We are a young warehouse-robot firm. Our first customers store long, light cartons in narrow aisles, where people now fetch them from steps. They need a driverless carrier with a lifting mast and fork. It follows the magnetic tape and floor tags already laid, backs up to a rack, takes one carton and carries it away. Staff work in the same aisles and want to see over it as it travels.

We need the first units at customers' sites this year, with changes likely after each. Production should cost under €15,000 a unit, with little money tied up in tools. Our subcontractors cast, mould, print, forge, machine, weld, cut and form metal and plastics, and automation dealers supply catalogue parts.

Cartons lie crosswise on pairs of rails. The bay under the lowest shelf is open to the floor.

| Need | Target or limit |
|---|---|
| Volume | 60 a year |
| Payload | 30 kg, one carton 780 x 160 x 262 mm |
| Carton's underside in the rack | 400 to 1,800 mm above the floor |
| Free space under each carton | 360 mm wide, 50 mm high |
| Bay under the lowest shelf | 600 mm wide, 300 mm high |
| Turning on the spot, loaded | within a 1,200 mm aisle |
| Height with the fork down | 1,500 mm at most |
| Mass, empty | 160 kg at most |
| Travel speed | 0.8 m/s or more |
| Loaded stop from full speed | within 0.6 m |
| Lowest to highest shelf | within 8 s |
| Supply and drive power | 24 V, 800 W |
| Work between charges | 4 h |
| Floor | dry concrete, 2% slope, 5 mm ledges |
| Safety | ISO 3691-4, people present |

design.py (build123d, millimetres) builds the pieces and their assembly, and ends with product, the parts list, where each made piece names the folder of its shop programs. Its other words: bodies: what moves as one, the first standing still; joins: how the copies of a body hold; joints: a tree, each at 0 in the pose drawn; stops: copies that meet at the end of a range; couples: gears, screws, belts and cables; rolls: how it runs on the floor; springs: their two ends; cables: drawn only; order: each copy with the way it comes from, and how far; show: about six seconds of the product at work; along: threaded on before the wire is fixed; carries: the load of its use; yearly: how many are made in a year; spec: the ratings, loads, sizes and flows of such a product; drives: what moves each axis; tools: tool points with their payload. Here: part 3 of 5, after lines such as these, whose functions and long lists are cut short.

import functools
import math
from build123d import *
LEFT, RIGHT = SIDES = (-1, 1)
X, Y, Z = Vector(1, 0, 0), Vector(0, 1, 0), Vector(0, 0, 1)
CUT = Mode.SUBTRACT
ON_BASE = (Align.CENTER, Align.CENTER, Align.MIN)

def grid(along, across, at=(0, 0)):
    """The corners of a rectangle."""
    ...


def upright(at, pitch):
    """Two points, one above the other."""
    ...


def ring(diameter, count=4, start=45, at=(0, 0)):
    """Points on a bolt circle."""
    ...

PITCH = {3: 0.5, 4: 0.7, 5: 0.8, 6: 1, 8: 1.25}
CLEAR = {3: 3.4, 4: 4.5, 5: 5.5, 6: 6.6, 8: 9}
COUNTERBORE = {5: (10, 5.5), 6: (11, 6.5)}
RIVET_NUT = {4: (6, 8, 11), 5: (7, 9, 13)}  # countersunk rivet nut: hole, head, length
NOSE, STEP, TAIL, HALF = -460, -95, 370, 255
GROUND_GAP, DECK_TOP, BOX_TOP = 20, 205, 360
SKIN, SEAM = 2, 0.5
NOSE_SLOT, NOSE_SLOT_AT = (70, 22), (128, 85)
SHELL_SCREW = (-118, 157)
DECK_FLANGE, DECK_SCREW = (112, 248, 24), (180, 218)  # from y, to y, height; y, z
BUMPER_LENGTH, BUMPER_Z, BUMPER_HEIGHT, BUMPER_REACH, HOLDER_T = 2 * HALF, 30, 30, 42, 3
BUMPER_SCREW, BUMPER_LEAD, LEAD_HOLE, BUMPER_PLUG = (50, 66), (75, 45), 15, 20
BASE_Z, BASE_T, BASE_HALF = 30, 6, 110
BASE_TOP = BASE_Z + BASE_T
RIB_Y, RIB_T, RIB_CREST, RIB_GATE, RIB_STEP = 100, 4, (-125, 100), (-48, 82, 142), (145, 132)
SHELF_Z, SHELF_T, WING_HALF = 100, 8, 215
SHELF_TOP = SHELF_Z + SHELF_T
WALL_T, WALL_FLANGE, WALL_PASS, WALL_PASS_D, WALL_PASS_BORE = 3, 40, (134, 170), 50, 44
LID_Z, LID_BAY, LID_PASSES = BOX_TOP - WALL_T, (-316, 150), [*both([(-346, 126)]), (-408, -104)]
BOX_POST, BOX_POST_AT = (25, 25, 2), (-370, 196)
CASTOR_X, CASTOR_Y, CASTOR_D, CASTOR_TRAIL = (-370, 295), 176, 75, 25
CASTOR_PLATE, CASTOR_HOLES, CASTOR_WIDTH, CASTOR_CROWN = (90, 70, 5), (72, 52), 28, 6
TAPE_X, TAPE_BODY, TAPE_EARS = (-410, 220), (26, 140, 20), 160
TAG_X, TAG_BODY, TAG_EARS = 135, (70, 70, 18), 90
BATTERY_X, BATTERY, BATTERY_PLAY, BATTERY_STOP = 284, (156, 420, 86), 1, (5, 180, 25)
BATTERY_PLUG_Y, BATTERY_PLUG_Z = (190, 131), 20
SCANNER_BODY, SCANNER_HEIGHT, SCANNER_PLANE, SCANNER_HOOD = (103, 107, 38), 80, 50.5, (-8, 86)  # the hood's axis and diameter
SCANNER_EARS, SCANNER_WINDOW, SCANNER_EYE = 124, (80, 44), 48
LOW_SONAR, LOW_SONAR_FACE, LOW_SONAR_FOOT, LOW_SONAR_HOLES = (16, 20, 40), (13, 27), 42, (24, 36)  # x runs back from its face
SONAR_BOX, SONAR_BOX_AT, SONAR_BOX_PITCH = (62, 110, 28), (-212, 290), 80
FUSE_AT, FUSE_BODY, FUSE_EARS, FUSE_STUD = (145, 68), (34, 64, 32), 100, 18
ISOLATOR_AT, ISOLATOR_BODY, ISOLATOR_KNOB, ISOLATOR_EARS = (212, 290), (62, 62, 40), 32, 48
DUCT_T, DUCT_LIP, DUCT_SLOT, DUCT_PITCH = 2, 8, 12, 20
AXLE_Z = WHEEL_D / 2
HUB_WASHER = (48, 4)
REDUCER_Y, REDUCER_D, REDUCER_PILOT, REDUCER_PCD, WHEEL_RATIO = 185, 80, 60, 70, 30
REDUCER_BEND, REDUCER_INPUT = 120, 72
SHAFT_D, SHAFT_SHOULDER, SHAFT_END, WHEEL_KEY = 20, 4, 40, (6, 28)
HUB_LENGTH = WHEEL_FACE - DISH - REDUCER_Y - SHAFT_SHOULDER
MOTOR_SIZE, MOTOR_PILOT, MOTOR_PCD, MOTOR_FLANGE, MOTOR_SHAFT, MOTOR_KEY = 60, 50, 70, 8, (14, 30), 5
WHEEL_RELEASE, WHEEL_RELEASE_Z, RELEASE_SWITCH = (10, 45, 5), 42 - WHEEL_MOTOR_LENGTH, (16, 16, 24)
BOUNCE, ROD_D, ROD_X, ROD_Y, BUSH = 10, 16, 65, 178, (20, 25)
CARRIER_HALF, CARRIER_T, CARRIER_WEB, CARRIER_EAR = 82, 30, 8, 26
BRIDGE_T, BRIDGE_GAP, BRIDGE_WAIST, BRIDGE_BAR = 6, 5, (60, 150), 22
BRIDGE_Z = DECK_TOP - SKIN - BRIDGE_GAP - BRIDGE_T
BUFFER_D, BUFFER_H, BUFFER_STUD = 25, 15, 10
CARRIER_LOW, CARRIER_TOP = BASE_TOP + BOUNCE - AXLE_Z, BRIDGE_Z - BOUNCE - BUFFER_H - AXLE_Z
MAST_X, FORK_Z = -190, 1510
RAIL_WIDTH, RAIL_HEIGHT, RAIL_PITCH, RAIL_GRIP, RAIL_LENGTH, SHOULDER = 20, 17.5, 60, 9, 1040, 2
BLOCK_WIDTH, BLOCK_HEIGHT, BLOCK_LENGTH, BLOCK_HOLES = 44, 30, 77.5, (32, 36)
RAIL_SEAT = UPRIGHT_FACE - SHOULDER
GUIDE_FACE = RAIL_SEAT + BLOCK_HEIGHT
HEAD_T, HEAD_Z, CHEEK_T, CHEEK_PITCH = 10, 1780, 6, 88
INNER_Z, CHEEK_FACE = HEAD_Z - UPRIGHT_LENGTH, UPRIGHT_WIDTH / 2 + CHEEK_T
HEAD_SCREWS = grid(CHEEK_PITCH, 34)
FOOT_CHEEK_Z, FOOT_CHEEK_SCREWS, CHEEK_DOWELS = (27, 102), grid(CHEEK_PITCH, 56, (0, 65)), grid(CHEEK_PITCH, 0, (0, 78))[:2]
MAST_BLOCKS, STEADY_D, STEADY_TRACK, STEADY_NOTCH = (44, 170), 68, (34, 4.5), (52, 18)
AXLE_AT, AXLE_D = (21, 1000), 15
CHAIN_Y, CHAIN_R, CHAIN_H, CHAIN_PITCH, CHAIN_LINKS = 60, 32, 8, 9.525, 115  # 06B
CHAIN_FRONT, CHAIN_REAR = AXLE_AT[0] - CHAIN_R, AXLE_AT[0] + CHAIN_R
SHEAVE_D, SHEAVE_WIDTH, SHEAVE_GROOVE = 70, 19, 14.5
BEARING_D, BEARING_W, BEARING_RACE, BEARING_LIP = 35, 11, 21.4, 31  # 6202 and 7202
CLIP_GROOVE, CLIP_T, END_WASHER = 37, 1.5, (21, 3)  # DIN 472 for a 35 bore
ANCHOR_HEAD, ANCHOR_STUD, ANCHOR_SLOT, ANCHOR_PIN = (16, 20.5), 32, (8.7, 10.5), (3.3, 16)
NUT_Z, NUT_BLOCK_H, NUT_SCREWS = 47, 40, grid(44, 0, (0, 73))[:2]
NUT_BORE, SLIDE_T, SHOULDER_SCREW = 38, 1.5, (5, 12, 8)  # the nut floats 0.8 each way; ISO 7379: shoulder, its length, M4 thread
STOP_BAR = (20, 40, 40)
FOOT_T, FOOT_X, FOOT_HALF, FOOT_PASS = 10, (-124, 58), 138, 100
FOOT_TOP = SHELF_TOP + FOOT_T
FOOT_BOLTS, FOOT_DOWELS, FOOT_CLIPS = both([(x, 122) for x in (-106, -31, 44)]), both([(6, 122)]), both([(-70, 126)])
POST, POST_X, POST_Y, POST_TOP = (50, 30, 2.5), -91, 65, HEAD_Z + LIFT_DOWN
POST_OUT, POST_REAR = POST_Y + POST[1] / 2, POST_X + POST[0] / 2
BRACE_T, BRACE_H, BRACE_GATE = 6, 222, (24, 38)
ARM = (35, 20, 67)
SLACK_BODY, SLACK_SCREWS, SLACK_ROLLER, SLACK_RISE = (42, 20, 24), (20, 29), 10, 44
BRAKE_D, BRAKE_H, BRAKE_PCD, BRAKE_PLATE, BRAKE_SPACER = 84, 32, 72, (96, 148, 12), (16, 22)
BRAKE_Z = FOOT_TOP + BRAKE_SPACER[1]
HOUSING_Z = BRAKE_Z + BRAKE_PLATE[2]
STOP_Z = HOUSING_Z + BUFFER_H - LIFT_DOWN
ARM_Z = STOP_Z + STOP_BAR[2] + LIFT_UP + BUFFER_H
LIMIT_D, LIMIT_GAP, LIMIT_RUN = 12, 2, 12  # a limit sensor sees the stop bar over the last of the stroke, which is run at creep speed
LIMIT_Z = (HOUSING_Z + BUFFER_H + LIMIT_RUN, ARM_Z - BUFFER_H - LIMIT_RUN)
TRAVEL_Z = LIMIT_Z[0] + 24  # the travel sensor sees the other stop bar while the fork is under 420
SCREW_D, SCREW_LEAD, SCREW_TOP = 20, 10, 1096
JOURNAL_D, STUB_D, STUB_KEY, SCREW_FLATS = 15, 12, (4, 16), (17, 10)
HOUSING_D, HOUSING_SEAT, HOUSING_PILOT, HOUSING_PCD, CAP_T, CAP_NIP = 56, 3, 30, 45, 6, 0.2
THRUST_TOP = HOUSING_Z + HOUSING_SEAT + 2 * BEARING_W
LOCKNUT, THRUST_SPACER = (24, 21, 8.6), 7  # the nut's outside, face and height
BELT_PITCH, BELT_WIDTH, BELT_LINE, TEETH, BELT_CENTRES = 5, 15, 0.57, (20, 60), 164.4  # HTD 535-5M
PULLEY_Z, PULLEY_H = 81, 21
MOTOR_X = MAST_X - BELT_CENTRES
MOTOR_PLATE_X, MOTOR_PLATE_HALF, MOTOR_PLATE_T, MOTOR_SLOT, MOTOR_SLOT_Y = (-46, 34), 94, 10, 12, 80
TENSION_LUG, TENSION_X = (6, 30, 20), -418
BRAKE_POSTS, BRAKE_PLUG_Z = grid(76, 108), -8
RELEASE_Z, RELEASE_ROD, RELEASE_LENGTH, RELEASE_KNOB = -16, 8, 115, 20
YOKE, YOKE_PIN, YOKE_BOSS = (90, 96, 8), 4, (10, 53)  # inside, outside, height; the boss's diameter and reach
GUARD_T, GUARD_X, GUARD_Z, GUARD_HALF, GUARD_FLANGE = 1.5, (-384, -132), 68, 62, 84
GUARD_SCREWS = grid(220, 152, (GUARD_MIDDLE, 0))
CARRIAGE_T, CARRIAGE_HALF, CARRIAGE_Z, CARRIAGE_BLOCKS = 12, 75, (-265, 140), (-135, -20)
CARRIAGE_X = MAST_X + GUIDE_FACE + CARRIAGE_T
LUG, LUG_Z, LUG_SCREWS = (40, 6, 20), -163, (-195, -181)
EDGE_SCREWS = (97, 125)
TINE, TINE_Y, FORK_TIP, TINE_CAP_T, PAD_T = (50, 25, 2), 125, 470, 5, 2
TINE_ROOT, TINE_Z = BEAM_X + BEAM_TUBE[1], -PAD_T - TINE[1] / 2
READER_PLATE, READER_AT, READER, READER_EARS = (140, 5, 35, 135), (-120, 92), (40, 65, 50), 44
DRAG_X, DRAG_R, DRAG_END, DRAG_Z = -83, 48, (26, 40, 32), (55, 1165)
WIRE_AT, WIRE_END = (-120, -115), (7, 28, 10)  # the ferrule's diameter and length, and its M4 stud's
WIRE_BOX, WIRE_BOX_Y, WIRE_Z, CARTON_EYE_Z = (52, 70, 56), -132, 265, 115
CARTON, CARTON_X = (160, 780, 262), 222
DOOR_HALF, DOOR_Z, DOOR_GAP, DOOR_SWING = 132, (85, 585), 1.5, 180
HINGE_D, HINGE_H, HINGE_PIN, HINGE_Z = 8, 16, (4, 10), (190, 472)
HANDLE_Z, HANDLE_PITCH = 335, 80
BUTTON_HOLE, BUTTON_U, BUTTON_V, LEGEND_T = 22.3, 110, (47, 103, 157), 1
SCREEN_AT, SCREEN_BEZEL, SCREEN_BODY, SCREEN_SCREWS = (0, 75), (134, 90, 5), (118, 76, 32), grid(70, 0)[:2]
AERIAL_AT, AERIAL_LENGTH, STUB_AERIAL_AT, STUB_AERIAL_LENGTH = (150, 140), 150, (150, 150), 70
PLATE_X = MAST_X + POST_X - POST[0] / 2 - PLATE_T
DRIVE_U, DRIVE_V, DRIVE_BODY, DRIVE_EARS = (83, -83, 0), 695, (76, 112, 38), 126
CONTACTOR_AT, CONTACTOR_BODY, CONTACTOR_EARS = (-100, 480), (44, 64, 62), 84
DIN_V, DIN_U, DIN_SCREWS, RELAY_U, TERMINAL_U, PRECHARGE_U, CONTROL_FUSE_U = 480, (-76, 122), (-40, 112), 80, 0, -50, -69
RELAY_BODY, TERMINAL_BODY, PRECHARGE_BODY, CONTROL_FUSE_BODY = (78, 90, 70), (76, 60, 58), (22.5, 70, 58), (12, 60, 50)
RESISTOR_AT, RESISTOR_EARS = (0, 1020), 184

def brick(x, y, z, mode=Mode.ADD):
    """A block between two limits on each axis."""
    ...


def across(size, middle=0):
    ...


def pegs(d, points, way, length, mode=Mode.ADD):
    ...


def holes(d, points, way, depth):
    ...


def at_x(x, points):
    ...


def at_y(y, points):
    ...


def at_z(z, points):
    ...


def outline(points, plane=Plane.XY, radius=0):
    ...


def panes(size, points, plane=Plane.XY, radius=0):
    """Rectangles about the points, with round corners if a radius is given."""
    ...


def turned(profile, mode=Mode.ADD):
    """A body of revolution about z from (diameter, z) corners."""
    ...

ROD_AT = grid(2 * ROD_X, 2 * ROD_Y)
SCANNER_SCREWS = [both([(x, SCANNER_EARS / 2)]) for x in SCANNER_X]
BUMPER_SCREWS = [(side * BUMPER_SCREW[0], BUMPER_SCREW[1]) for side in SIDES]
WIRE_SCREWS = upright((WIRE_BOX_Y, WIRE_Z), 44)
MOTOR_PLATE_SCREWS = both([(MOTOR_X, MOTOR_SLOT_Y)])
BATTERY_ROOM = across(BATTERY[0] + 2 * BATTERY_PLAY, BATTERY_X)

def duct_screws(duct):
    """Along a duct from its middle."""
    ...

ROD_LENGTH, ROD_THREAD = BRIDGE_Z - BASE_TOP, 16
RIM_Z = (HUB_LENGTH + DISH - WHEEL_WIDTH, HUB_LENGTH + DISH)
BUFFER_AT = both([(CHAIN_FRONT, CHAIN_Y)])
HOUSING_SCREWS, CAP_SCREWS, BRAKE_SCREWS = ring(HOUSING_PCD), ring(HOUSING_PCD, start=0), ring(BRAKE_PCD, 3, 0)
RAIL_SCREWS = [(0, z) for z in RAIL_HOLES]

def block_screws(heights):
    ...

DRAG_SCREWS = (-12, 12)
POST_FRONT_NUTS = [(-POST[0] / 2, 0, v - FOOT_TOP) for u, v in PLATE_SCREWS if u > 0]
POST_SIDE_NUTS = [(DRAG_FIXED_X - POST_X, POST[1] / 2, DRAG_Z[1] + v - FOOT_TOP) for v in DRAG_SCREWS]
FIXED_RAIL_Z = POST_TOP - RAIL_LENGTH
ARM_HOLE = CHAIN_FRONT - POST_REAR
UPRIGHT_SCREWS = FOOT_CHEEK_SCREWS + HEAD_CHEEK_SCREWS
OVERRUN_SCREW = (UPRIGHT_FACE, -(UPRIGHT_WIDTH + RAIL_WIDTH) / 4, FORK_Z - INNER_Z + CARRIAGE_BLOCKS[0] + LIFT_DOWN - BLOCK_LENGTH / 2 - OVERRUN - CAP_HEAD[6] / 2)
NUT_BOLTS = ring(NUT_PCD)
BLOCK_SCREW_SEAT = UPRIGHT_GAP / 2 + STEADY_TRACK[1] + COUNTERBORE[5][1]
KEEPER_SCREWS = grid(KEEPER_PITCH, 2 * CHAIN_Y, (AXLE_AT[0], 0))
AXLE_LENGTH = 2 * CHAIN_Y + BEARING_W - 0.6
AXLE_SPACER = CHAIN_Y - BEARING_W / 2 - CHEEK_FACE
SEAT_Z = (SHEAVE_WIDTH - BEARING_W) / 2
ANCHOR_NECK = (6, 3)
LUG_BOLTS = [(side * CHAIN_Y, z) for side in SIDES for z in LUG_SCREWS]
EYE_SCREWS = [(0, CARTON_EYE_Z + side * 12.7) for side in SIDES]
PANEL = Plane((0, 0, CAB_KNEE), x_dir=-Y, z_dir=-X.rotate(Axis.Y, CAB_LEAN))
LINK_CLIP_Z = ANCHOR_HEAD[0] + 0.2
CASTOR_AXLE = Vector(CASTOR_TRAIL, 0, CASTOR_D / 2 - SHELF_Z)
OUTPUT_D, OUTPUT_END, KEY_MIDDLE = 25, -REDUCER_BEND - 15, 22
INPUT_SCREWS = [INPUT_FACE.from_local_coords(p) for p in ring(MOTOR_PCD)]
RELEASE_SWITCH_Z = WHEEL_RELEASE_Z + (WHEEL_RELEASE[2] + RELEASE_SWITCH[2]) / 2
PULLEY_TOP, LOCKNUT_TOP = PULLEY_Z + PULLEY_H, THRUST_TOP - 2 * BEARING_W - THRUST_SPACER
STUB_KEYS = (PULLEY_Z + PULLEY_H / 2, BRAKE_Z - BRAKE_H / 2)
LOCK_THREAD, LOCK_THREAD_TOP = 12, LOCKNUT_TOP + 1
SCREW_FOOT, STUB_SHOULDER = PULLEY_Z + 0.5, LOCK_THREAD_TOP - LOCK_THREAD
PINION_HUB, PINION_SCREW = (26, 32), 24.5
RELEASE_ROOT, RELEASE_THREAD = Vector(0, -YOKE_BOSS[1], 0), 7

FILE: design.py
def make_slack_switch():
    """Its sprung roller leans on the taut chain and follows a slack one, which opens the contact; x = 0 is the post."""
    length, width, height = SLACK_BODY
    roller = (ARM_HOLE - (CHAIN_H + SLACK_ROLLER) / 2, SLACK_RISE)
    with BuildPart() as switch:
        brick((2, length), across(width), (0, height))
        extrude(outline([(length - 6, height), (length - 2, height), (roller[0] + 2, roller[1]), (roller[0] - 2, roller[1])], Plane.XZ), 3, both=True)
        pegs(SLACK_ROLLER, at_y(-6, [roller]), Y, 12)
        holes(CLEAR[4], [(x, 0, 0) for x in SLACK_SCREWS], Z, height)
        plugs("Slack switch")
    return switch.part


def make_drag_end():
    """The drag chain's end link; z = 0 is its seat."""
    with BuildPart() as link:
        extrude(panes(DRAG_END, [(0, 0)], radius=3), DRAG_END[2])
        holes(CLEAR[4], [(0, v, 0) for v in DRAG_SCREWS], Z, 4)
        holes(8, [(0, v, 4) for v in DRAG_SCREWS], Z, DRAG_END[2])
    return link.part


def make_carton():
    with BuildPart() as carton:
        brick(across(CARTON[0]), across(CARTON[1]), (0, CARTON[2]))
        brick(across(CARTON[0] - 10), across(CARTON[1] - 10), (5, CARTON[2] - 5), CUT)
    return carton.part


# ================================================================ bought units: electrics
# The keyed plugs or studs of each unit, in its own coordinates: name: (root, direction)
PLUG_D, PLUG_LENGTH = 11, 10


def plug_rows(body, way, *rows):
    """Plugs in a unit's upper or lower face, in line with the ducts' slots; rows go from the plate outward."""
    return {name: (((k - (len(row) - 1) / 2) * DUCT_PITCH, way.Y * body[1] / 2, 16 * (n + 1)), way) for n, row in enumerate(rows) for k, name in enumerate(row) if name}


def face_plugs(body, *rows):
    """Plugs in the face toward the door; rows go upward."""
    return {name: (((k - (len(row) - 1) / 2) * DUCT_PITCH, (n - (len(rows) - 1) / 2) * DUCT_PITCH, body[2]), Z) for n, row in enumerate(rows) for k, name in enumerate(row) if name}


def battery_plug(y):
    return (-BATTERY[0] / 2, y, BATTERY_PLUG_Z), -X


PLUGS = {
    "Battery": {"plus": battery_plug(BATTERY_PLUG_Y[0]), "minus": battery_plug(BATTERY_PLUG_Y[1]), "charge": battery_plug(-BATTERY_PLUG_Y[0])},
    **dict.fromkeys(("Main fuse", "Charge fuse"), {"battery": ((0, -FUSE_BODY[1] / 2, FUSE_STUD), -Y), "line": ((0, FUSE_BODY[1] / 2, FUSE_STUD), Y)}),
    "Isolator": {"in": ((0, -15, -ISOLATOR_BODY[2]), -Z), "out": ((0, 15, -ISOLATOR_BODY[2]), -Z)},
    "Brake coil": {"lead": ((0, BRAKE_D / 2 - 1, BRAKE_PLUG_Z), Y)},
    "Wheel motor": {"release": ((0, MOTOR_SIZE / 2 + RELEASE_SWITCH[1], RELEASE_SWITCH_Z), Y)},
    "Slack switch": {"lead": ((9, 0, SLACK_BODY[2]), Z)},
    "Servo drive": (plug_rows(DRIVE_BODY, -Y, ("encoder", None, "supply", "brake"), ("motor", None)) | plug_rows(DRIVE_BODY, Y, ("bus out", None, None, "bus in"), ("stop", "resistor"))
                    | face_plugs(DRIVE_BODY, ("speed",))),
    "Contactor": plug_rows(CONTACTOR_BODY, -Y, (None, "coil"), ("in", "mirror"), ("tap", "precharge")) | plug_rows(CONTACTOR_BODY, Y, (), ("out", None)),
    "Precharge relay": plug_rows(PRECHARGE_BODY, -Y, (), ("control",), ("link",)),
    "Terminal block": plug_rows(TERMINAL_BODY, -Y, ("control", None, None, None), (), (None, "minus")) | plug_rows(TERMINAL_BODY, Y, (None, "right", "lift", "left"), ("plus", None, None, None)),
    "Safety relay": (plug_rows(RELAY_BODY, -Y, ("coil", "front scanner", "front bumper", "pilot"), ("mirror", "rear bumper", "rear scanner", "right chain"), ("precharge", None, None, "left chain"))
                     | plug_rows(RELAY_BODY, Y, ("right drive", "lift drive", "left drive", "board"), (None, None, None, "watchdog"), (None, "stop", "reset", "mode"))
                     | face_plugs(RELAY_BODY, (None, "front fields", "rear fields", "low sonars"), (None, None, "right release", "left release"), ("left speed", "right speed", "travel", "eye"))),
    "Braking resistor": {"lead": ((-30, -20, 12), -Y)},
    "Scanner": {name: ((SCANNER_BODY[0] / 2, y, 28), X) for name, y in (("safety", -20), ("fields", 0), ("data", 20))},
    "Low sonar": {"lead": ((LOW_SONAR[0] / 2, 0, LOW_SONAR[2]), Z)},
    "Sonar controller": {name: ((-20, v, SONAR_BOX[2]), Z) for name, v in (("left", -25), ("right", 0), ("safety", 25))},
    "Tape sensor": {"lead": ((0, 55, TAPE_BODY[2]), Z)},
    "Tag reader": {"lead": ((25, 0, TAG_BODY[2]), Z)},
    "Wire encoder": {"lead": ((-WIRE_BOX[0], 0, 0), -X)},
    "Code reader": {"lead": ((0, -READER[1] / 2, 18), -Y)},
    "Converter": {"in": ((10, -64, 13), -Y), "return": ((-15, -64, 13), -Y), "out": ((-22, 64, 13), Y), "gauge": ((26, -64, 13), -Y)},
    "Radio": {"data": ((0, -52, 13), -Y), "aerial": ((0, 20, 24), Z), "stub": ((0, 52, 13), Y)},
    "Sounder": {"lead": ((0, -62, 13), -Y)},
    "Control fuse": plug_rows(CONTROL_FUSE_BODY, -Y, ("out",), ("in",)),
    "Screen": {"lead": ((0, -27, -SCREEN_BODY[2]), -Z)},
}


def plugs(unit):
    for root, way in PLUGS[unit].values():
        pegs(PLUG_D, [root], way, PLUG_LENGTH)


def make_eared(unit, body, ears, m):
    """A box on a base with a screw at each end of y."""
    with BuildPart() as case:
        extrude(panes(body, [(0, 0)], radius=3), body[2])
        extrude(panes((body[0], ears + 3.5 * m), [(0, 0)], radius=3), 3)
        holes(CLEAR[m], at_z(0, upright((0, 0), ears)), Z, 3)
        plugs(unit)
    return case.part


def make_boxed(unit, body, screws):
    """A box with M4 threads in its back."""
    with BuildPart() as case:
        extrude(panes(body, [(0, 0)], radius=3), body[2])
        holes(4, at_z(0, screws), Z, 9)
        plugs(unit)
    return case.part


def make_scanner():
    """It looks along -x through the cone of its hood, whose guard closes the window behind it."""
    (x, d), foot, front = SCANNER_HOOD, SCANNER_BODY[2], -SCANNER_BODY[0] / 2
    eye = (foot + 2, SCANNER_HEIGHT - 12)
    with BuildPart() as scanner:
        add(make_eared("Scanner", SCANNER_BODY, SCANNER_EARS, 5))
        pegs(d, [(x, 0, foot)], Z, SCANNER_HEIGHT - foot)
        brick((front, x), across(d + 6), (foot, SCANNER_HEIGHT))
        brick((front, x - 3), across(d), eye, CUT)
        with Locations((x, 0, eye[0])):
            Cone(d / 2 - 8, d / 2 - 1, eye[1] - eye[0], align=ON_BASE)
    return scanner.part


def make_low_sonar():
    """An oval transducer in its holder. z = 0 lies on the rib, and it looks along -x through a slot in the nose"""
    depth, height, reach = LOW_SONAR
    with BuildPart() as sonar:
        extrude(panes((depth, height), [(depth / 2, 0)], radius=2), reach)
        extrude(panes((LOW_SONAR_FOOT, height), [(LOW_SONAR_FOOT / 2, 0)], radius=2), 3)
        extrude(panes(LOW_SONAR_FACE, [(0, NOSE_SLOT_AT[0] - RIB_Y - RIB_T)], Plane.YZ, 6), -1.5)
        holes(CLEAR[4], [(x, 0, 0) for x in LOW_SONAR_HOLES], Z, 3)
        plugs("Low sonar")
    return sonar.part


def make_battery():
    with BuildPart() as pack:
        extrude(panes(BATTERY, [(0, 0)], radius=6), BATTERY[2])
        plugs("Battery")
    return pack.part

def make_isolator():
    """z = 0 lies against the wall; its knob stands out through it."""
    with BuildPart() as isolator:
        extrude(panes(ISOLATOR_BODY, [(0, 0)], radius=8), -ISOLATOR_BODY[2])
        pegs(ISOLATOR_KNOB, [(0, 0, 0)], Z, 12)
        extrude(panes((9, ISOLATOR_KNOB - 3), [(0, 0)], radius=4), 28)
        holes(4, at_z(0, upright((0, 0), ISOLATOR_EARS)), -Z, 9)
        plugs("Isolator")
    return isolator.part


def make_duct(size, branches=()):
    """A slotted duct along x, whose fingers curl over the leads; a finger is broken out at each branch."""
    width, depth, length = size
    w, t = width / 2, DUCT_T
    half = [(w, 0), (w, depth), (w - DUCT_LIP, depth), (w - DUCT_LIP, depth - t), (w - t, depth - t), (w - t, t)]
    count = length // DUCT_PITCH if length > DUCT_PITCH else 0
    with BuildPart() as duct:
        extrude(outline(half + [(-y, z) for y, z in half[::-1]], Plane.YZ), length / 2, both=True)
        for x in [(k - (count - 1) / 2) * DUCT_PITCH for k in range(count)] + list(branches):
            brick(across(DUCT_SLOT, x), across(width), (2 * t, depth), CUT)
        holes(CLEAR[4], [(x, 0, 0) for x in duct_screws(size)], Z, t)
    return duct.part


def make_resistor():
    with BuildPart() as resistor:
        brick(across(RESISTOR_EARS - 20), across(40), (0, 22))
        brick(across(RESISTOR_EARS + 14), across(40), (0, 3))
        holes(CLEAR[4], at_z(0, grid(RESISTOR_EARS, 0)[:2]), Z, 3)
        plugs("Braking resistor")
    return resistor.part


DIN_WIDTH, DIN_HEIGHT = 35, 7.5  # EN 60715 top-hat rail


def make_din_rail():
    w, h = DIN_WIDTH / 2, DIN_HEIGHT
    half = [(13.5, 0), (13.5, h - 1), (w, h - 1), (w, h), (12.5, h), (12.5, 1)]
    with BuildPart() as rail:
        extrude(outline(half + [(-y, z) for y, z in half[::-1]], Plane.YZ.offset(DIN_U[0])), DIN_U[1] - DIN_U[0], dir=X)
        holes(CLEAR[4], [(u, 0, 0) for u in DIN_SCREWS], Z, 1)
    return rail.part


def make_din_unit(unit, body):
    """Clips behind the lips of the rail; z = 0 is the plate."""
    with BuildPart() as case:
        brick(across(body[0]), across(body[1]), (DIN_HEIGHT, body[2]))
        for side in SIDES:
            lip = side * DIN_WIDTH / 2
            hook = [(lip, DIN_HEIGHT), (lip, DIN_HEIGHT - 1), (lip - side * 0.5, DIN_HEIGHT - 1), (lip + side * 0.5, 3), (lip + side * 1.5, 3), (lip + side * 1.5, DIN_HEIGHT)]
            extrude(outline(hook, Plane.YZ), body[0] / 2, both=True)
        plugs(unit)
    return case.part


def make_control_fuse():
    """Its blade fuse faces the door, and is drawn by hand."""
    with BuildPart() as holder:
        add(make_din_unit("Control fuse", CONTROL_FUSE_BODY))
        extrude(panes((5, 19), [(0, 0)], Plane.XY.offset(CONTROL_FUSE_BODY[2]), 1), 12)  # ISO 8820-3
    return holder.part


SADDLE, SADDLE_LOOP = (38, 16, 12), (14, 6, 38)


def make_lead_saddle(screws):
    """Holds the power switch's feed, with a loop in it that lets the switch be drawn out of its cut-out and unplugged"""
    width, length, reach = SADDLE_LOOP
    with BuildPart() as saddle:
        extrude(panes(SADDLE, [(0, 0)], radius=3), SADDLE[2])
        brick(across(width), across(length), (0, reach))
        holes(width - 4, [(0, -length / 2, reach - width / 2)], Y, length)
        holes(4, at_z(0, screws), Z, 9)
    return saddle.part


def make_wire_encoder():
    """x = 0 is its back, on the left rear wall."""
    with BuildPart() as encoder:
        extrude(panes((WIRE_BOX[2], WIRE_BOX[1]), [(0, 0)], Plane.YZ, 10), -WIRE_BOX[0])
        pegs(12, [(WIRE_AT[0] - STEP + WALL_T, WIRE_AT[1] - WIRE_BOX_Y, 0)], Z, WIRE_BOX[1] / 2 + 10)
        holes(4, [(0, y - WIRE_BOX_Y, z - WIRE_Z) for y, z in WIRE_SCREWS], -X, 9)
        plugs("Wire encoder")
    return encoder.part


def make_wire_end():
    """Swaged onto the draw wire; z = 0 bears under the bracket."""
    d, length, stud = WIRE_END
    with BuildPart() as end:
        turned([(0, -length), (3, -length), (d, 10 - length), (d, 0), (4, 0), (4, stud), (0, stud)])
    return end.part


READER_WINDOW, READER_WINDOW_AT = (22, 24, 1), (17, 28)  # looks along the fork at the carton, over the drag chain's end


def make_code_reader():
    with BuildPart() as reader:
        add(make_boxed("Code reader", READER, upright((0, 0), READER_EARS)))
        extrude(panes(READER_WINDOW, [READER_WINDOW_AT], Plane.YZ.offset(-READER[0] / 2), 2), READER_WINDOW[2], mode=CUT)
    return reader.part


CARTON_EYE = (12, 36, 20)


def make_carton_sensor():
    with BuildPart() as sensor:
        extrude(panes(CARTON_EYE, [(0, 0)], radius=2), CARTON_EYE[2] - 1)
        pegs(9, [(0, 0, 0)], Z, CARTON_EYE[2])
        holes(CLEAR[4], [(0, z - CARTON_EYE_Z, 0) for _, z in EYE_SCREWS], Z, CARTON_EYE[2])
    return sensor.part


LIMIT_LENGTH, TIP_LENGTH = 40, 35
PLUG_HEAD = 2


def make_grommet(hole, bore, wall):
    flange, lip = hole + 4, hole + 1.6
    with BuildPart() as grommet:
        turned([(bore, -1.5), (flange, -1.5), (flange, 0), (hole, 0), (hole, wall), (lip, wall), (hole - 0.5, wall + 2), (bore, wall + 2)])
    return grommet.part


def make_tube_plug(tube):
    """z = 0 is the tube's end. Its ribs, which bend over in the bore, are drawn as a plain, tight stem"""
    w, h, wall = tube
    with BuildPart() as plug:
        extrude(panes((w, h), [(0, 0)], radius=2 * wall), PLUG_HEAD)
        extrude(panes((w - 2 * wall + 0.06, h - 2 * wall + 0.06), [(0, 0)], radius=wall), -12)
        extrude(panes((w - 3 * wall, h - 3 * wall), [(0, 0)], radius=wall / 2), -12, mode=CUT)
    return plug.part


def make_switch_strip():
    """A hollow rubber bumper with a contact strip inside; its foot is pressed into the holder from the front, plug first."""
    h, t, jaw = BUMPER_HEIGHT, HOLDER_T, 2 - 0.4
    foot = [(t, jaw), (12, jaw), (12, 5), (15, 5), (15, h - 5), (12, h - 5), (12, h - jaw), (t, h - jaw)]
    with BuildPart() as strip:
        extrude(outline(foot, Plane.XZ), BUMPER_LENGTH / 2, both=True)
        extrude(panes((BUMPER_REACH - 14, h - 2), [(7 + BUMPER_REACH / 2, h / 2)], Plane.XZ, 9), BUMPER_LENGTH / 2, both=True)
        extrude(panes((BUMPER_REACH - 22, h - 10), [(7 + BUMPER_REACH / 2, h / 2)], Plane.XZ, 6), BUMPER_LENGTH / 2 - 4, both=True, mode=CUT)
        pegs(PLUG_D, [(t, BUMPER_LEAD[0], BUMPER_LEAD[1] - BUMPER_Z)], -X, BUMPER_PLUG)
    return strip.part


def make_snap_in(body, bezel, wall, face):
    """Pushed into a cut-out until its two barbs catch; z = 0 is the panel's face."""
    with BuildPart() as part:
        brick(across(body[0]), across(body[1]), (-body[2], 0))
        extrude(panes(bezel, [(0, 0)], radius=2), bezel[2])
        extrude(panes(face, [(0, 0)], radius=1), face[2])
        for side in SIDES:
            y = side * body[1] / 2
            extrude(outline([(y, -wall), (y + side * 0.7, -wall), (y, -wall - 6)], Plane.YZ), body[0] / 4, both=True)
    return part.part


BARREL_D, BARREL_DEPTH, RING_NUT = 22, 45, (27, 4)


def make_button(head):
    """A 22 mm pilot device; head is its outline above the legend plate, as (diameter, z)."""
    with BuildPart() as button:
        turned([(0, -BARREL_DEPTH), (19, -BARREL_DEPTH), (19, -16), (BARREL_D, -16), (BARREL_D, 0), (29, 0), *head])
    return button.part


PUSH_HEAD = [(29, 8), (27, 11), (23, 11), (23, 12), (0, 12.5)]
MUSHROOM_HEAD = [(29, 10), (20, 10), (20, 18), (40, 18), (40, 24), (35, 29), (20, 32), (0, 33)]


def make_selector():
    with BuildPart() as selector:
        add(make_button(PUSH_HEAD))
        extrude(panes((7, 24), [(0, 0)], radius=3), 25)
    return selector.part


def make_legend_plate():
    with BuildPart() as plate:
        extrude(panes((29, 46), [(0, -9)], radius=3), LEGEND_T)
        holes(BUTTON_HOLE, [(0, 0, 0)], Z, LEGEND_T)
    return plate.part


LCD = (96, 56, 0.6)


def make_screen():
    with BuildPart() as screen:
        brick(across(SCREEN_BODY[0]), across(SCREEN_BODY[1]), (-SCREEN_BODY[2], 0))
        extrude(panes(SCREEN_BEZEL, [(0, 0)], radius=3), SCREEN_BEZEL[2])
        extrude(panes(LCD, [(0, 0)], Plane.XY.offset(SCREEN_BEZEL[2])), -LCD[2], mode=CUT)
        holes(4, at_z(-SCREEN_BODY[2], SCREEN_SCREWS), Z, 9)
        plugs("Screen")
    return screen.part


def make_screen_glass():
    with BuildPart() as glass:
        extrude(panes(LCD, [(0, 0)], Plane.XY.offset(SCREEN_BEZEL[2])), -LCD[2])
    return glass.part


SONAR_DEPTH = 36


def make_sonar(d, depth):
    with BuildPart() as sonar:
        turned([(0, -depth), (d, -depth), (d, 0), (d + 5, 0), (d + 4, 2), (d - 6, 2), (d - 8, 1), (0, 1)])
    return sonar.part


AERIAL_ELBOW, AERIAL_STUD = 28, 12


def make_aerial():
    whip = PANEL.to_local_coords(PANEL.origin + Z.rotate(Axis.X, -14))
    with BuildPart() as aerial:
        turned([(0, -AERIAL_STUD), (6, -AERIAL_STUD), (6, 0), (11, 0), (11, AERIAL_ELBOW), (0, AERIAL_ELBOW)])
        with Locations(Plane((0, 0, AERIAL_ELBOW), z_dir=whip)):
            Sphere(6.5)
            Cone(5.5, 4, AERIAL_LENGTH, align=ON_BASE)
    return aerial.part


def make_stub_aerial():
    """A whip with a bead at its tip, on a conical foot."""
    tip = STUB_AERIAL_LENGTH
    with BuildPart() as aerial:
        turned([(0, -AERIAL_STUD), (6, -AERIAL_STUD), (6, 0), (20, 0), (20, 6), (10, 24), (5, 28), (5, tip - 12), (8, tip - 10), (8, tip - 2), (5, tip), (0, tip)])
    return aerial.part


HINGE_LUG = 7


def make_hinge_half(side):
    """Of a weld-on lift-off hinge: the pin below with its lug on the cabinet, or the socket above with its lug on the door."""
    with BuildPart() as half:
        pegs(HINGE_D, [(0, 0, 0)], -side * Z, HINGE_H)
        extrude(outline([(0, 0), (HINGE_D / 2, side * DOOR_GAP / 2), (HINGE_D / 2, side * HINGE_LUG), (0, side * HINGE_D / 2)]), HINGE_H, dir=-side * Z)
        if side == RIGHT:
            pegs(HINGE_PIN[0] - 0.1, [(0, 0, 0)], Z, HINGE_PIN[1])
        else:
            holes(HINGE_PIN[0], [(0, 0, 0)], Z, HINGE_PIN[1] + 2)
    return half.part


def make_handle():
    half = HANDLE_PITCH / 2
    with BuildPart() as handle:
        with BuildLine(Plane.YZ) as bow:
            FilletPolyline((-half, 0), (-half, 20), (half, 20), (half, 0), radius=9)
        with BuildSketch():
            with Locations((0, -half)):
                Circle(4)
        sweep(path=bow.line)
        holes(4, at_z(0, upright((0, 0), HANDLE_PITCH)), Z, 9)
    return handle.part


# ================================================================ where everything goes
PIECES, PLACES, BODIES = {}, {}, {"frame": []}
SIDE_NAMES = ("left", "right")
DARK, WHITE, BLACK = "#2b2b31 paint", "#e6e8ee paint", "#1b1b1f paint"
S235, DC01, ALU, FREE_CUTTING = "mild steel S235", "steel DC01", "aluminium 6061-T6", "free-cutting steel 11SMnPb30"


def enter(name, entry, places, on):
    """Lists a piece with its copies, which are shared out evenly among the bodies named."""
    bodies = [on] if isinstance(on, str) else on
    PIECES[name], PLACES[name] = entry, places
    for k in range(len(places)):
        BODIES.setdefault(bodies[k * len(bodies) // len(places)], []).append(f"{name}-{k + 1}")


def made(name, material, finish, places, on="frame", **more):
    enter(name, {"folder": name.lower().replace(" ", "_"), "material": material, "finish": finish, **more}, places, on)


def bought(name, what, places, on="frame", **more):
    enter(name, {"bought": what, **more}, places, on)


def unit(name, what, material, finish, grams, places, on="frame", **more):
    bought(name, what, places, on, material=material, finish=finish, grams=grams, **more)


def along(at, way, x_dir=None):
    """A place whose z points along way."""
    return Location(Plane(origin=at, x_dir=x_dir, z_dir=way))


def facing(at, way):
    """A place whose z points along a level way, with its y up."""
    return along(at, way, Z.cross(way))


def seats(frames, points, way):
    """Places for screws that are driven along way at the points, in each frame."""
    return [frame * along(p, -way) for frame in frames for p in points]


def threads(m, points, way, depth, pitch=None, male=False):
    return [{"male": male, "d": m, "pitch": pitch or PITCH[m], "from": tuple(Vector(p)), "to": tuple(Vector(p) + way * depth)} for p in points]


def rivet_nuts(name, m, places):
    length = RIVET_NUT[m][2]
    unit(name, f"countersunk rivet nut M{m}, knurled", "cold-heading steel C10C", "zinc steel", 0.4 * m, places, threads=threads(m, [(0, 0, -length)], Z, 1.2 * m))


def sided(name):
    return [f"{side} {name}" for side in SIDE_NAMES]


ORIGIN = [(0, 0, 0)]
HERE = Location()
ENDS = [Pos(NOSE, 0, 0) * Rot(Z=180), Pos(TAIL, 0, 0)]  # x points out of the nose and the tail
CASTORS = [Pos(x, side * CASTOR_Y, SHELF_Z) for x in CASTOR_X for side in SIDES]
CASTOR_NAMES = [f"{end} {side}" for end in ("front", "rear") for side in SIDE_NAMES]
CARRIERS = [facing((0, side * REDUCER_Y, AXLE_Z), side * Y) for side in SIDES]
REDUCERS = [along((0, side * REDUCER_Y, AXLE_Z), side * Y, X) for side in SIDES]
WHEELS = [frame * Pos(Z=SHAFT_SHOULDER) for frame in REDUCERS]
WHEEL_MOTORS = [facing((REDUCER_INPUT, side * (REDUCER_Y - REDUCER_BEND), AXLE_Z), -X) for side in SIDES]
SCREW_AXIS = Pos(MAST_X, 0, 0)
FOOT = Pos(MAST_X, 0, SHELF_TOP)
BRAKE_PLACE, MOTOR_PLATE = Pos(MAST_X, 0, BRAKE_Z), Pos(MOTOR_X, 0, SHELF_TOP)
LIFT_MOTOR = MOTOR_PLATE * along((0, 0, MOTOR_PLATE_T), -Z, -Y)
MOTOR_PULLEY = along((MOTOR_X, 0, PULLEY_Z), Z, -Y)
INNER = Pos(MAST_X, 0, INNER_Z)
HUBS = [INNER * along((AXLE_AT[0], side * (CHAIN_Y - SHEAVE_WIDTH / 2), AXLE_AT[1]), side * Y, Z) for side in SIDES]
HUBS.append(Pos(MAST_X, 0, SCREW_TOP - SEAT_Z))
HUB_BODIES = [*sided("sheave"), "steady"]
HUB_BEARING = "deep-groove ball bearing 6202 2RS, 15 x 35 x 11"
CARRIAGE = Pos(CARRIAGE_X, 0, FORK_Z)
TINE_ENDS = [CARRIAGE * facing((FORK_TIP - TINE_CAP_T, side * TINE_Y, TINE_Z), X) for side in SIDES]
CABINET = Pos(NOSE, 0, BOX_TOP)
CONSOLE = CABINET * PANEL.location
PLATE = facing((PLATE_X, 0, 0), -X)
READER_FACE = CARRIAGE_HALF + READER_PLATE[1]
ANCHOR_RISE = 12  # from the arm or lug to the anchor's head

# ---------------------------------------------------------------- frame and covers
made("Base plate", S235, DARK, [Pos(Z=BASE_Z)])
made("Rib", S235, DARK, [Pos(Y=side * (RIB_Y + RIB_T / 2)) for side in SIDES])
made("End plate", S235, DARK, [end * Pos(X=-SKIN - BASE_T / 2) for end in ENDS])
made("Front shelf", S235, DARK, [Pos(Z=SHELF_Z)])
made("Rear shelf", S235, DARK, [Pos(Z=SHELF_Z)])
made("Battery stop", S235, DARK, [Pos(BATTERY_ROOM[1], 0, SHELF_TOP)])
made("Tension lug", S235, DARK, [Pos(TENSION_X, 0, SHELF_TOP)])
made("Left wall", S235, DARK, [Pos(X=STEP)])
made("Right wall", S235, DARK, [Pos(X=STEP)])
made("Box post", S235, DARK, [Pos(BOX_POST_AT[0], side * BOX_POST_AT[1], SHELF_TOP) for side in SIDES])
made("Box lid", S235, DARK, [Pos(Z=LID_Z)])
bought("Large clinch nut", "CLINCH M6", [along((SHELL_SCREW[0], side * (HALF - SKIN - WALL_T), SHELL_SCREW[1]), -side * Y) for side in SIDES])
bought("Small clinch nut", "CLINCH M5", seats([HERE], at_z(LID_Z, SCANNER_SCREWS[0]), Z) + seats([HERE], [(STEP - WALL_T, side * DECK_SCREW[0], DECK_SCREW[1]) for side in SIDES], X))
unit("Wall grommet", f"rubber grommet for a {WALL_PASS_D} hole", "rubber EPDM", "black rubber", 4,
     [along((STEP, side * WALL_PASS[0], WALL_PASS[1]), -X) for side in SIDES] + seats([HERE], at_z(BOX_TOP, LID_PASSES), Z))
made("Front shell", DC01, DARK, [HERE])
made("Deck skirt", DC01, DARK, [HERE])
made("Deck top", DC01, DARK, [Pos(Z=DECK_TOP - SKIN)])
made("Bumper holder", "aluminium 6063-T6", "aluminium", [end * Pos(Z=BUMPER_Z) for end in ENDS])
unit("Bumper", "safety switch strip 510 long, 8k2 end resistor, with keyed plug", "rubber EPDM", "black rubber", 270, PLACES["Bumper holder"])
bought("Bumper screw", "ISO7380 M5x12", seats(ENDS, at_x(HOLDER_T, BUMPER_SCREWS), -X), finish="zinc steel")
SHELL_SEATS = [along((SHELL_SCREW[0], side * HALF, SHELL_SCREW[1]), side * Y) for side in SIDES]
unit("Shell washer", "DIN 9021 M6 washer", "stainless steel 304", "steel", 3, SHELL_SEATS)
bought("Shell screw", "ISO7380 M6x12", [seat * Pos(Z=1.6) for seat in SHELL_SEATS], finish="zinc steel")
bought("Deck screw", "ISO7380 M5x8", seats([HERE], [(STEP + SKIN, side * DECK_SCREW[0], DECK_SCREW[1]) for side in SIDES], -X))
CASTOR = "swivel castor 75, crowned polyurethane tread, 80 kg, plate 90 x 70"
unit("Castor plate", CASTOR, S235, "zinc steel", 250, CASTORS)
unit("Castor fork", CASTOR, S235, "zinc steel", 200, CASTORS, [f"{name} swivel" for name in CASTOR_NAMES])
unit("Castor wheel", CASTOR, "TPU", "dark grey plastic", 170, [frame * along(CASTOR_AXLE - CASTOR_WIDTH / 2 * Y, Y) for frame in CASTORS], [f"{name} castor" for name in CASTOR_NAMES])
bought("Castor screw", "ISO4762 M8x12", seats(CASTORS, at_z(-CASTOR_PLATE[2], grid(*CASTOR_HOLES)), Z))

# ---------------------------------------------------------------- wheel drives
REDUCER = f"right-angle planetary reducer 80 mm, {WHEEL_RATIO}:1, 60 N m, sealed output bearings for 1.5 kN"
WHEEL_MOTOR = "servo motor 60 mm, 24 V 200 W, 0.64 N m, 3000 rpm, with 0.32 N m brake, latching hand release with 2 NC safety switch, and PL d sin/cos encoder"
made("Wheel carrier", ALU, "aluminium", CARRIERS, sided("carrier"))
unit("Rod bush", "sintered bronze bush 16 x 20 x 25", "sintered bronze", "bronze", 20,
     [Pos(x, y, AXLE_Z + z) for x, y in ROD_AT for z in (CARRIER_LOW, CARRIER_EAR - BUSH[1])], sided("carrier"))
BUFFER = dict(what="rubber buffer 25 x 15 with M8 stud", material="rubber NR", finish="black rubber", grams=20, threads=threads(8, ORIGIN, -Z, BUFFER_STUD, male=True))
unit("Wheel buffer", places=[Pos(0, side * ROD_Y, AXLE_Z + CARRIER_TOP) for side in SIDES], on=sided("carrier"), **BUFFER)
unit("Reducer case", REDUCER, ALU, "aluminium", 2200, REDUCERS, sided("carrier"), threads=threads(6, at_z(0, ring(REDUCER_PCD)), -Z, 12) + threads(5, INPUT_SCREWS, -X, 11))
unit("Reducer output", REDUCER, "alloy steel 42CrMo4", "steel", 800, REDUCERS, sided("wheel"), threads=threads(6, [(0, 0, SHAFT_END)], -Z, 18))
unit("Reducer input", REDUCER, "alloy steel 42CrMo4", "steel", 180, WHEEL_MOTORS, sided("rotor"))
bought("Reducer screw", "ISO7380 M6x16", seats(CARRIERS, at_z(CARRIER_WEB, ring(REDUCER_PCD)), -Z), sided("carrier"))
unit("Wheel motor", WHEEL_MOTOR, ALU, BLACK, 1100, WHEEL_MOTORS, sided("carrier"))
unit("Wheel rotor", WHEEL_MOTOR, "steel C45", "steel", 300, WHEEL_MOTORS, sided("rotor"))
bought("Wheel motor screw", "ISO4762 M5x16", seats(WHEEL_MOTORS, at_z(-MOTOR_FLANGE, ring(MOTOR_PCD)), Z), sided("carrier"))
unit("Wheel key", "parallel key DIN 6885 A 6 x 6 x 28", "steel C45", "steel", 8, [frame * Pos(Z=KEY_MIDDLE) for frame in REDUCERS], sided("wheel"))
made("Wheel core", "steel C45", BLACK, WHEELS, sided("wheel"))
unit("Tyre", "cast polyurethane tyre 180 x 45 x 130, 92 Shore A", "TPU", "#6e2226 plastic", 660, [frame * Pos(Z=RIM_Z[0]) for frame in WHEELS], sided("wheel"))
made("Hub washer", FREE_CUTTING, "zinc steel", [frame * Pos(Z=HUB_LENGTH) for frame in WHEELS], sided("wheel"))
bought("Hub screw", "ISO4762 M6x30", [frame * Pos(Z=HUB_LENGTH + HUB_WASHER[1]) for frame in WHEELS], sided("wheel"), finish="blackened steel")
made("Guide rod", "hardened shaft steel", "steel", [Pos(x, y, BASE_TOP) for x, y in ROD_AT])
bought("Rod screw", "ISO4762 M6x20", seats([HERE], at_z(BASE_Z, ROD_AT), Z))
made("Wheel spring", "spring steel", "blackened steel", [Pos(x, y, AXLE_Z + CARRIER_EAR) for x, y in ROD_AT])
made("Spring bridge", S235, "zinc steel", [Pos(Z=BRIDGE_Z)])
bought("Bridge screw", "ISO7380 M6x16", seats([HERE], at_z(BRIDGE_Z + BRIDGE_T, ROD_AT), -Z))

# ---------------------------------------------------------------- fixed mast and screw drive
BALL_SCREW = f"ball screw {SCREW_D} x {SCREW_LEAD}, C7, with wiper nut and machined ends"
LIFT_SERVO = "servo motor 60 mm, 24 V 400 W, 1.27 N m, 3000 rpm, with multi-turn absolute encoder"
BRAKE = "closed spring-applied brake 24 V 20 W, 4 N m, with ground friction flange and release yoke"
THRUST = "angular-contact ball bearing 7202 B 2RS, 15 x 35 x 11"
made("Mast foot", S235, BLACK, [FOOT])
made("Mast post", S235, BLACK, [Pos(MAST_X + POST_X, side * POST_Y, FOOT_TOP) for side in SIDES])
unit("Post plug", "ribbed tube plug 50 x 30, for a 2.5 wall", "LDPE", "black plastic", 6, [post * Pos(Z=POST_TOP - FOOT_TOP) for post in PLACES["Mast post"]])
rivet_nuts("Plate rivet nut", 5, seats(PLACES["Mast post"], POST_FRONT_NUTS, X))
rivet_nuts("Chain rivet nut", 4, seats(PLACES["Mast post"][1:], POST_SIDE_NUTS, -Y))
made("Mast brace", S235, BLACK, [Pos(MAST_X, side * (POST_OUT + BRACE_T / 2), FOOT_TOP) for side in SIDES])
made("Guide plate", S235, BLACK, [Pos(MAST_X - GUIDE_FACE, 0, FOOT_TOP)])
made("Anchor arm", S235, BLACK, [Pos(MAST_X + POST_REAR, side * CHAIN_Y, ARM_Z) for side in SIDES], threads=threads(8, [(ARM_HOLE, 0, 0)], Z, ARM[0]))
unit("Slack switch", "roller-lever safety switch, 2 NC, positive opening", "PA6-GF30", "yellow plastic", 35, [arm * Pos(Z=ARM[0]) for arm in PLACES["Anchor arm"]])
bought("Slack switch screw", "ISO4762 M4x30", seats(PLACES["Slack switch"], [(x, 0, SLACK_BODY[2]) for x in SLACK_SCREWS], -Z))
made("Limit tab", S235, BLACK, [Pos(MAST_X + CHAIN_FRONT, -POST_OUT - BRACE_T / 2, LIMIT_Z[1])])
bought("Foot dowel", "ISO2338 8x16", [FOOT * Pos(x, y, -SHELF_T) for x, y in FOOT_DOWELS])
bought("Foot screw", "ISO4762 M8x20", seats([FOOT], at_z(FOOT_T, FOOT_BOLTS), -Z))
unit("Lift buffer", places=[Pos(MAST_X + x, y, HOUSING_Z) for x, y in BUFFER_AT] + [along((MAST_X + x, y, ARM_Z), -Z) for x, y in BUFFER_AT], **BUFFER)
made("Bearing housing", "steel C45", "blackened steel", [Pos(MAST_X, 0, HOUSING_Z)])
bought("Housing screw", "ISO4762 M5x16", seats([BRAKE_PLACE], at_z(COUNTERBORE[5][1], HOUSING_SCREWS), Z))
THRUST_PAIR = [Pos(MAST_X, 0, THRUST_TOP - k * BEARING_W) for k in (2, 1)]
unit("Thrust outer ring", THRUST, "bearing steel 100Cr6", "steel", 32, THRUST_PAIR)
unit("Thrust inner ring", THRUST, "bearing steel 100Cr6", "steel", 14, THRUST_PAIR, "screw")
made("Bearing cap", "steel C45", "blackened steel", [Pos(MAST_X, 0, THRUST_TOP)])
bought("Cap screw", "ISO10642 M4x12", seats([SCREW_AXIS], at_z(THRUST_TOP + CAP_T, CAP_SCREWS), -Z))
unit("Ball screw", BALL_SCREW, "hardened shaft steel", "steel", 2270, [SCREW_AXIS], "screw",
     threads=threads(JOURNAL_D, [(0, 0, LOCK_THREAD_TOP)], -Z, LOCK_THREAD, 1, True) + threads(5, [(0, 0, SCREW_FOOT)], Z, 11) + threads(6, [(0, 0, SCREW_TOP + BEARING_W - 0.3)], -Z, ROD_THREAD))
unit("Ball nut", BALL_SCREW, "bearing steel 100Cr6", "steel", 380, [INNER * Pos(Z=NUT_Z - SLIDE_T)], "mast")
made("Thrust spacer", FREE_CUTTING, "zinc steel", [Pos(MAST_X, 0, LOCKNUT_TOP)], "screw")
unit("Locknut", "self-locking slotted nut GUK M15 x 1", "steel C45", "zinc steel", 13, [along((MAST_X, 0, LOCKNUT_TOP), -Z)], "screw", threads=threads(JOURNAL_D, ORIGIN, Z, LOCKNUT[2], 1))
unit("Screw key", "parallel key DIN 6885 A 4 x 4 x 16", "steel C45", "steel", 2, [Pos(MAST_X, 0, z) for z in STUB_KEYS], "screw")
unit("Screw pulley", "timing pulley HTD 5M, 60 teeth, bore 12 keyed", ALU, "aluminium", 260, [Pos(MAST_X, 0, PULLEY_Z)], "screw")
unit("Lift motor", LIFT_SERVO, ALU, BLACK, 1050, [LIFT_MOTOR])
unit("Lift rotor", LIFT_SERVO, "steel C45", "steel", 350, [LIFT_MOTOR], "lift rotor")
made("Motor plate", ALU, "aluminium", [MOTOR_PLATE])
bought("Lift motor screw", "ISO4762 M5x16", seats([LIFT_MOTOR], at_z(-MOTOR_FLANGE, ring(MOTOR_PCD)), Z))
bought("Motor plate washer", "ISO7089 M8", seats([HERE], at_z(SHELF_TOP + MOTOR_PLATE_T, MOTOR_PLATE_SCREWS), -Z))
bought("Motor plate screw", "ISO4762 M8x20", [washer * Pos(Z=1.6) for washer in PLACES["Motor plate washer"]])
bought("Tension screw", "ISO4762 M5x25", seats(PLACES["Tension lug"], [(0, 0, MOTOR_PLATE_T / 2)], X))
unit("Motor pulley", "timing pulley HTD 5M, 20 teeth, flanged, bore 14 keyed", "steel C45", "steel", 110, [MOTOR_PULLEY], "lift rotor",
     threads=threads(4, [(0, -MOTOR_SHAFT[0] / 2, PINION_SCREW)], -Y, 6))
bought("Pulley set screw", "ISO4026 M4x6", seats([MOTOR_PULLEY], [(0, -PINION_HUB[0] / 2, PINION_SCREW)], Y), "lift rotor")
unit("Belt", "timing belt HTD 535-5M-15", "rubber CR", "black rubber", 33, [Pos(MAST_X, 0, PULLEY_Z + (PULLEY_H - BELT_WIDTH) / 2)])
made("Brake spacer", FREE_CUTTING, "zinc steel", [FOOT * Pos(x, y, FOOT_T) for x, y in BRAKE_POSTS])
made("Brake plate", ALU, "aluminium", [BRAKE_PLACE])
bought("Brake plate screw", "ISO4762 M6x45", seats([SCREW_AXIS], at_z(HOUSING_Z, BRAKE_POSTS), -Z))
unit("Brake coil", BRAKE, S235, "blackened steel", 950, [BRAKE_PLACE])
unit("Brake disc", BRAKE, "steel C45", "steel", 150, [BRAKE_PLACE], "screw")
bought("Brake screw", "ISO4762 M4x35", seats([BRAKE_PLACE], at_z(8 - BRAKE_H, BRAKE_SCREWS), Z))
YOKE_PLACE = BRAKE_PLACE * Pos(Z=RELEASE_Z)
unit("Release yoke", BRAKE, S235, "zinc steel", 30, [YOKE_PLACE], "release", threads=threads(6, [RELEASE_ROOT], Y, YOKE_BOSS[1] - YOKE[0] / 2))
unit("Release lever", "hand-release rod M6 with knob", "steel C45", "zinc steel", 55, [YOKE_PLACE * along(RELEASE_ROOT, -Y)], "release", threads=threads(6, ORIGIN, -Z, RELEASE_THREAD, male=True))
unit("Stub washer", "DIN 9021 M5 washer", S235, "zinc steel", 1.5, [along((MAST_X, 0, PULLEY_Z), -Z)], "screw")
bought("Stub screw", "ISO4762 M5x10", [along((MAST_X, 0, PULLEY_Z - 1.2), -Z)], "screw")
made("Belt guard", DC01, "zinc steel", [HERE])
bought("Guard screw", "ISO7380 M4x8", seats([HERE], at_z(SHELF_Z - GUARD_T, GUARD_SCREWS), Z))
LIMIT_FACE = CHEEK_FACE + STOP_BAR[1] + LIMIT_GAP
SENSOR_SPOTS = [(LEFT, LIMIT_Z[0]), (LEFT, LIMIT_Z[1]), (RIGHT, TRAVEL_Z)]
SENSORS = [along((MAST_X + CHAIN_FRONT, side * LIMIT_FACE, z), side * Y) for side, z in SENSOR_SPOTS]
SENSOR_BARREL = dict(threads=threads(LIMIT_D, ORIGIN, Z, LIMIT_LENGTH, 1, True))
unit("Limit sensor", "inductive proximity sensor M12, 24 V PNP, 4 mm", "brass C360", "nickel", 25, SENSORS[:2], **SENSOR_BARREL)
unit("Travel sensor", "fail-safe inductive sensor M12, 24 V 1 W, PL d, OSSD pair, 4 mm", "brass C360", "nickel", 30, SENSORS[2:], **SENSOR_BARREL)
unit("Limit nut", "sensor nut M12 x 1", "brass C360", "nickel", 4,
     [along((MAST_X + CHAIN_FRONT, side * y, z), way * side * Y) for y, way in ((POST_OUT, -1), (POST_OUT + BRACE_T, 1)) for side, z in SENSOR_SPOTS], threads=threads(LIMIT_D, ORIGIN, Z, 4, 1))

# ---------------------------------------------------------------- inner mast
BLOCK = dict(what="linear guide block HGH20CA", material="bearing steel 100Cr6", finish="blackened steel", grams=300, threads=threads(5, at_y(BLOCK_HEIGHT, grid(*BLOCK_HOLES)), -Y, 7))


def on_rail(x, z):
    """The place of a rail, or of a block on it, whose seat lies at x from the screw."""
    return along((MAST_X + x, 0, z), Z, -Y)


def on_cheeks(points):
    return [p for side in SIDES for p in seats([INNER], at_y(side * CHEEK_FACE, points), -side * Y)]


CHEEKS = [INNER * Pos(Y=side * (CHEEK_FACE - CHEEK_T / 2)) for side in SIDES]
made("Front upright", ALU, BLACK, [INNER], "mast")
made("Rear upright", ALU, BLACK, [INNER], "mast")
unit("Rail", f"linear guide rail HGR20 x {RAIL_LENGTH}, black chromed", "bearing steel 100Cr6", "#4a4b50 steel", 2300,
     [on_rail(-GUIDE_FACE, FIXED_RAIL_Z), on_rail(RAIL_SEAT, INNER_Z)], ["frame", "mast"])

bought("Rail screw", "ISO4762 M5x16", seats(PLACES["Rail"], at_y(RAIL_GRIP, RAIL_SCREWS), -Y), ["frame", "mast"], finish="blackened steel")
unit("Mast block", places=[on_rail(-GUIDE_FACE, INNER_Z + z) for z in MAST_BLOCKS], on="mast", **BLOCK)
bought("Mast block screw", "ISO4762 M5x18", seats([INNER], at_x(-BLOCK_SCREW_SEAT, block_screws(MAST_BLOCKS)), -X), "mast")
made("Nut block", ALU, "aluminium", [INNER * Pos(Z=NUT_Z)], "mast", threads=threads(4, at_z(0, NUT_BOLTS), Z, SHOULDER_SCREW[2] + 2))
made("Slide washer", "PTFE", "white plastic", PLACES["Ball nut"], "mast")
unit("Flange screw", "shoulder screw ISO 7379 5 x 12, M4", "alloy steel 42CrMo4", "blackened steel", 4, seats([INNER], at_z(NUT_Z - SHOULDER_SCREW[1], NUT_BOLTS), Z), "mast",
     threads=threads(4, [(0, 0, -SHOULDER_SCREW[1])], -Z, SHOULDER_SCREW[2], male=True))
made("Foot cheek", S235, BLACK, CHEEKS, "mast")
made("Stop bar", S235, BLACK, [Pos(MAST_X + CHAIN_FRONT, side * CHEEK_FACE, STOP_Z) * Rot(Z=90 - 90 * side) for side in SIDES], "mast")
made("Head cheek", S235, BLACK, CHEEKS, "mast")
CHEEK_DOWEL = 60
bought("Cheek dowel", f"ISO2338 6x{CHEEK_DOWEL}", [INNER * along(p, Y) for p in at_y(-CHEEK_DOWEL / 2, CHEEK_DOWELS)], "mast")
bought("Cheek screw", "ISO4762 M6x16", on_cheeks(UPRIGHT_SCREWS), "mast", finish="zinc steel")
bought("Nut block screw", "ISO4762 M6x16", on_cheeks(NUT_SCREWS), "mast", finish="zinc steel")
bought("Overrun screw", "ISO4762 M6x6", seats([INNER], [OVERRUN_SCREW], -X), "mast")
made("Head plate", ALU, BLACK, [Pos(MAST_X, 0, HEAD_Z)], "mast")
bought("Head screw", "ISO10642 M4x16", seats([SCREW_AXIS], at_z(HEAD_Z + HEAD_T, HEAD_SCREWS), -Z), "mast")
made("Chain keeper", DC01, BLACK, [INNER * Pos(AXLE_AT[0], side * CHAIN_Y, AXLE_AT[1]) for side in SIDES], "mast")
bought("Keeper screw", "ISO7380 M4x10", seats([SCREW_AXIS], at_z(HEAD_Z - SKIN, KEEPER_SCREWS), Z), "mast", finish="blackened steel")
made("Head axle", "steel C45", "steel", [INNER * along((AXLE_AT[0], -AXLE_LENGTH / 2, AXLE_AT[1]), Y)], "mast")
made("Axle spacer", FREE_CUTTING, "zinc steel", [hub * Pos(Z=SEAT_Z - AXLE_SPACER) for hub in HUBS[:2]], "mast")
made("Chain sheave", "steel C45", "blackened steel", HUBS[:2], sided("sheave"))
made("Screw steady", "acetal (POM)", "white plastic", HUBS[2:], "steady")
unit("Bearing outer ring", HUB_BEARING, "bearing steel 100Cr6", "steel", 32, [hub * Pos(Z=SEAT_Z) for hub in HUBS], HUB_BODIES)
unit("Bearing inner ring", HUB_BEARING, "bearing steel 100Cr6", "steel", 14, [hub * Pos(Z=SEAT_Z) for hub in HUBS], ["mast", "mast", "screw"])
unit("Circlip", "internal circlip DIN 472 35 x 1.5", "spring steel", "blackened steel", 3, [hub * Pos(Z=SEAT_Z + BEARING_W) for hub in HUBS], HUB_BODIES, flexible=True)
made("End washer", FREE_CUTTING, "zinc steel", [hub * Pos(Z=SEAT_Z + BEARING_W) for hub in HUBS], ["mast", "mast", "screw"])
bought("End screw", "ISO7380 M6x16", [hub * Pos(Z=SEAT_Z + BEARING_W + END_WASHER[1]) for hub in HUBS], ["mast", "mast", "screw"], finish="zinc steel")
ANCHORS = [Pos(MAST_X + x, side * CHAIN_Y, z + ANCHOR_RISE) for x, z in ((CHAIN_FRONT, ARM_Z + ARM[0]), (CHAIN_REAR, FORK_Z + LUG_Z)) for side in SIDES]
made("Chain anchor", "steel C45", "zinc steel", ANCHORS, ["frame", "fork"], threads=threads(8, [(0, 0, -ANCHOR_STUD)], Z, ANCHOR_STUD - ANCHOR_NECK[1], male=True))
# Two chains of 450 g. Each is listed by the three links at either end; the run between them is among the cables, and its weight is left out
unit("Lift chain", f"roller chain 06B-1, {CHAIN_LINKS} links, inner link at each end, breaks at 8.9 kN", "alloy steel 42CrMo4", "blackened steel", 12,
     [frame * Pos(Z=ANCHOR_PIN[1]) for frame in ANCHORS], ["frame", "fork"])
LINK_PINS = [frame * along((0, -ANCHOR_HEAD[0] / 2, ANCHOR_PIN[1]), Y, -Z) for frame in ANCHORS]
unit("Link pin", "headed anchor pin for 06B chain, hardened, grooved for a clip", "alloy steel 42CrMo4", "blackened steel", 1.3, LINK_PINS, ["frame", "fork"])
bought("Link clip", "DIN6799 2.3", [pin * Pos(Z=LINK_CLIP_Z) for pin in LINK_PINS], ["frame", "fork"])
bought("Anchor locknut", "ISO4032 M8", [frame * Pos(Z=-ANCHOR_RISE) for frame in ANCHORS], ["frame", "fork"])
bought("Anchor nut", "ISO7040 M8", [frame * along((0, 0, -ANCHOR_RISE - LUG[1]), -Z) for frame in ANCHORS[2:]], "fork")

# ---------------------------------------------------------------- carriage and fork
made("Carriage plate", ALU, BLACK, [CARRIAGE], "fork")
unit("Carriage block", places=[on_rail(RAIL_SEAT, FORK_Z + z) for z in CARRIAGE_BLOCKS], on="fork", **BLOCK)
bought("Carriage block screw", "ISO4762 M5x12", seats([CARRIAGE], at_x(-COUNTERBORE[5][1], block_screws(CARRIAGE_BLOCKS)), -X), "fork", finish="blackened steel")
made("Chain lug", S235, BLACK, [CARRIAGE * Pos(-CARRIAGE_T, side * CHAIN_Y, LUG_Z) * Rot(Y=180) for side in SIDES], "fork")
bought("Lug screw", "ISO4762 M6x12", seats([CARRIAGE], at_x(-COUNTERBORE[6][1], LUG_BOLTS), -X), "fork", finish="blackened steel")
made("Reader plate", "aluminium 5052-H32", "#3c4350 paint", [CARRIAGE * Pos(Y=CARRIAGE_HALF)], "fork")
bought("Reader plate screw", "ISO4762 M5x16", seats([CARRIAGE], [(-CARRIAGE_T / 2, READER_FACE, z) for z in EDGE_SCREWS], -Y), "fork")
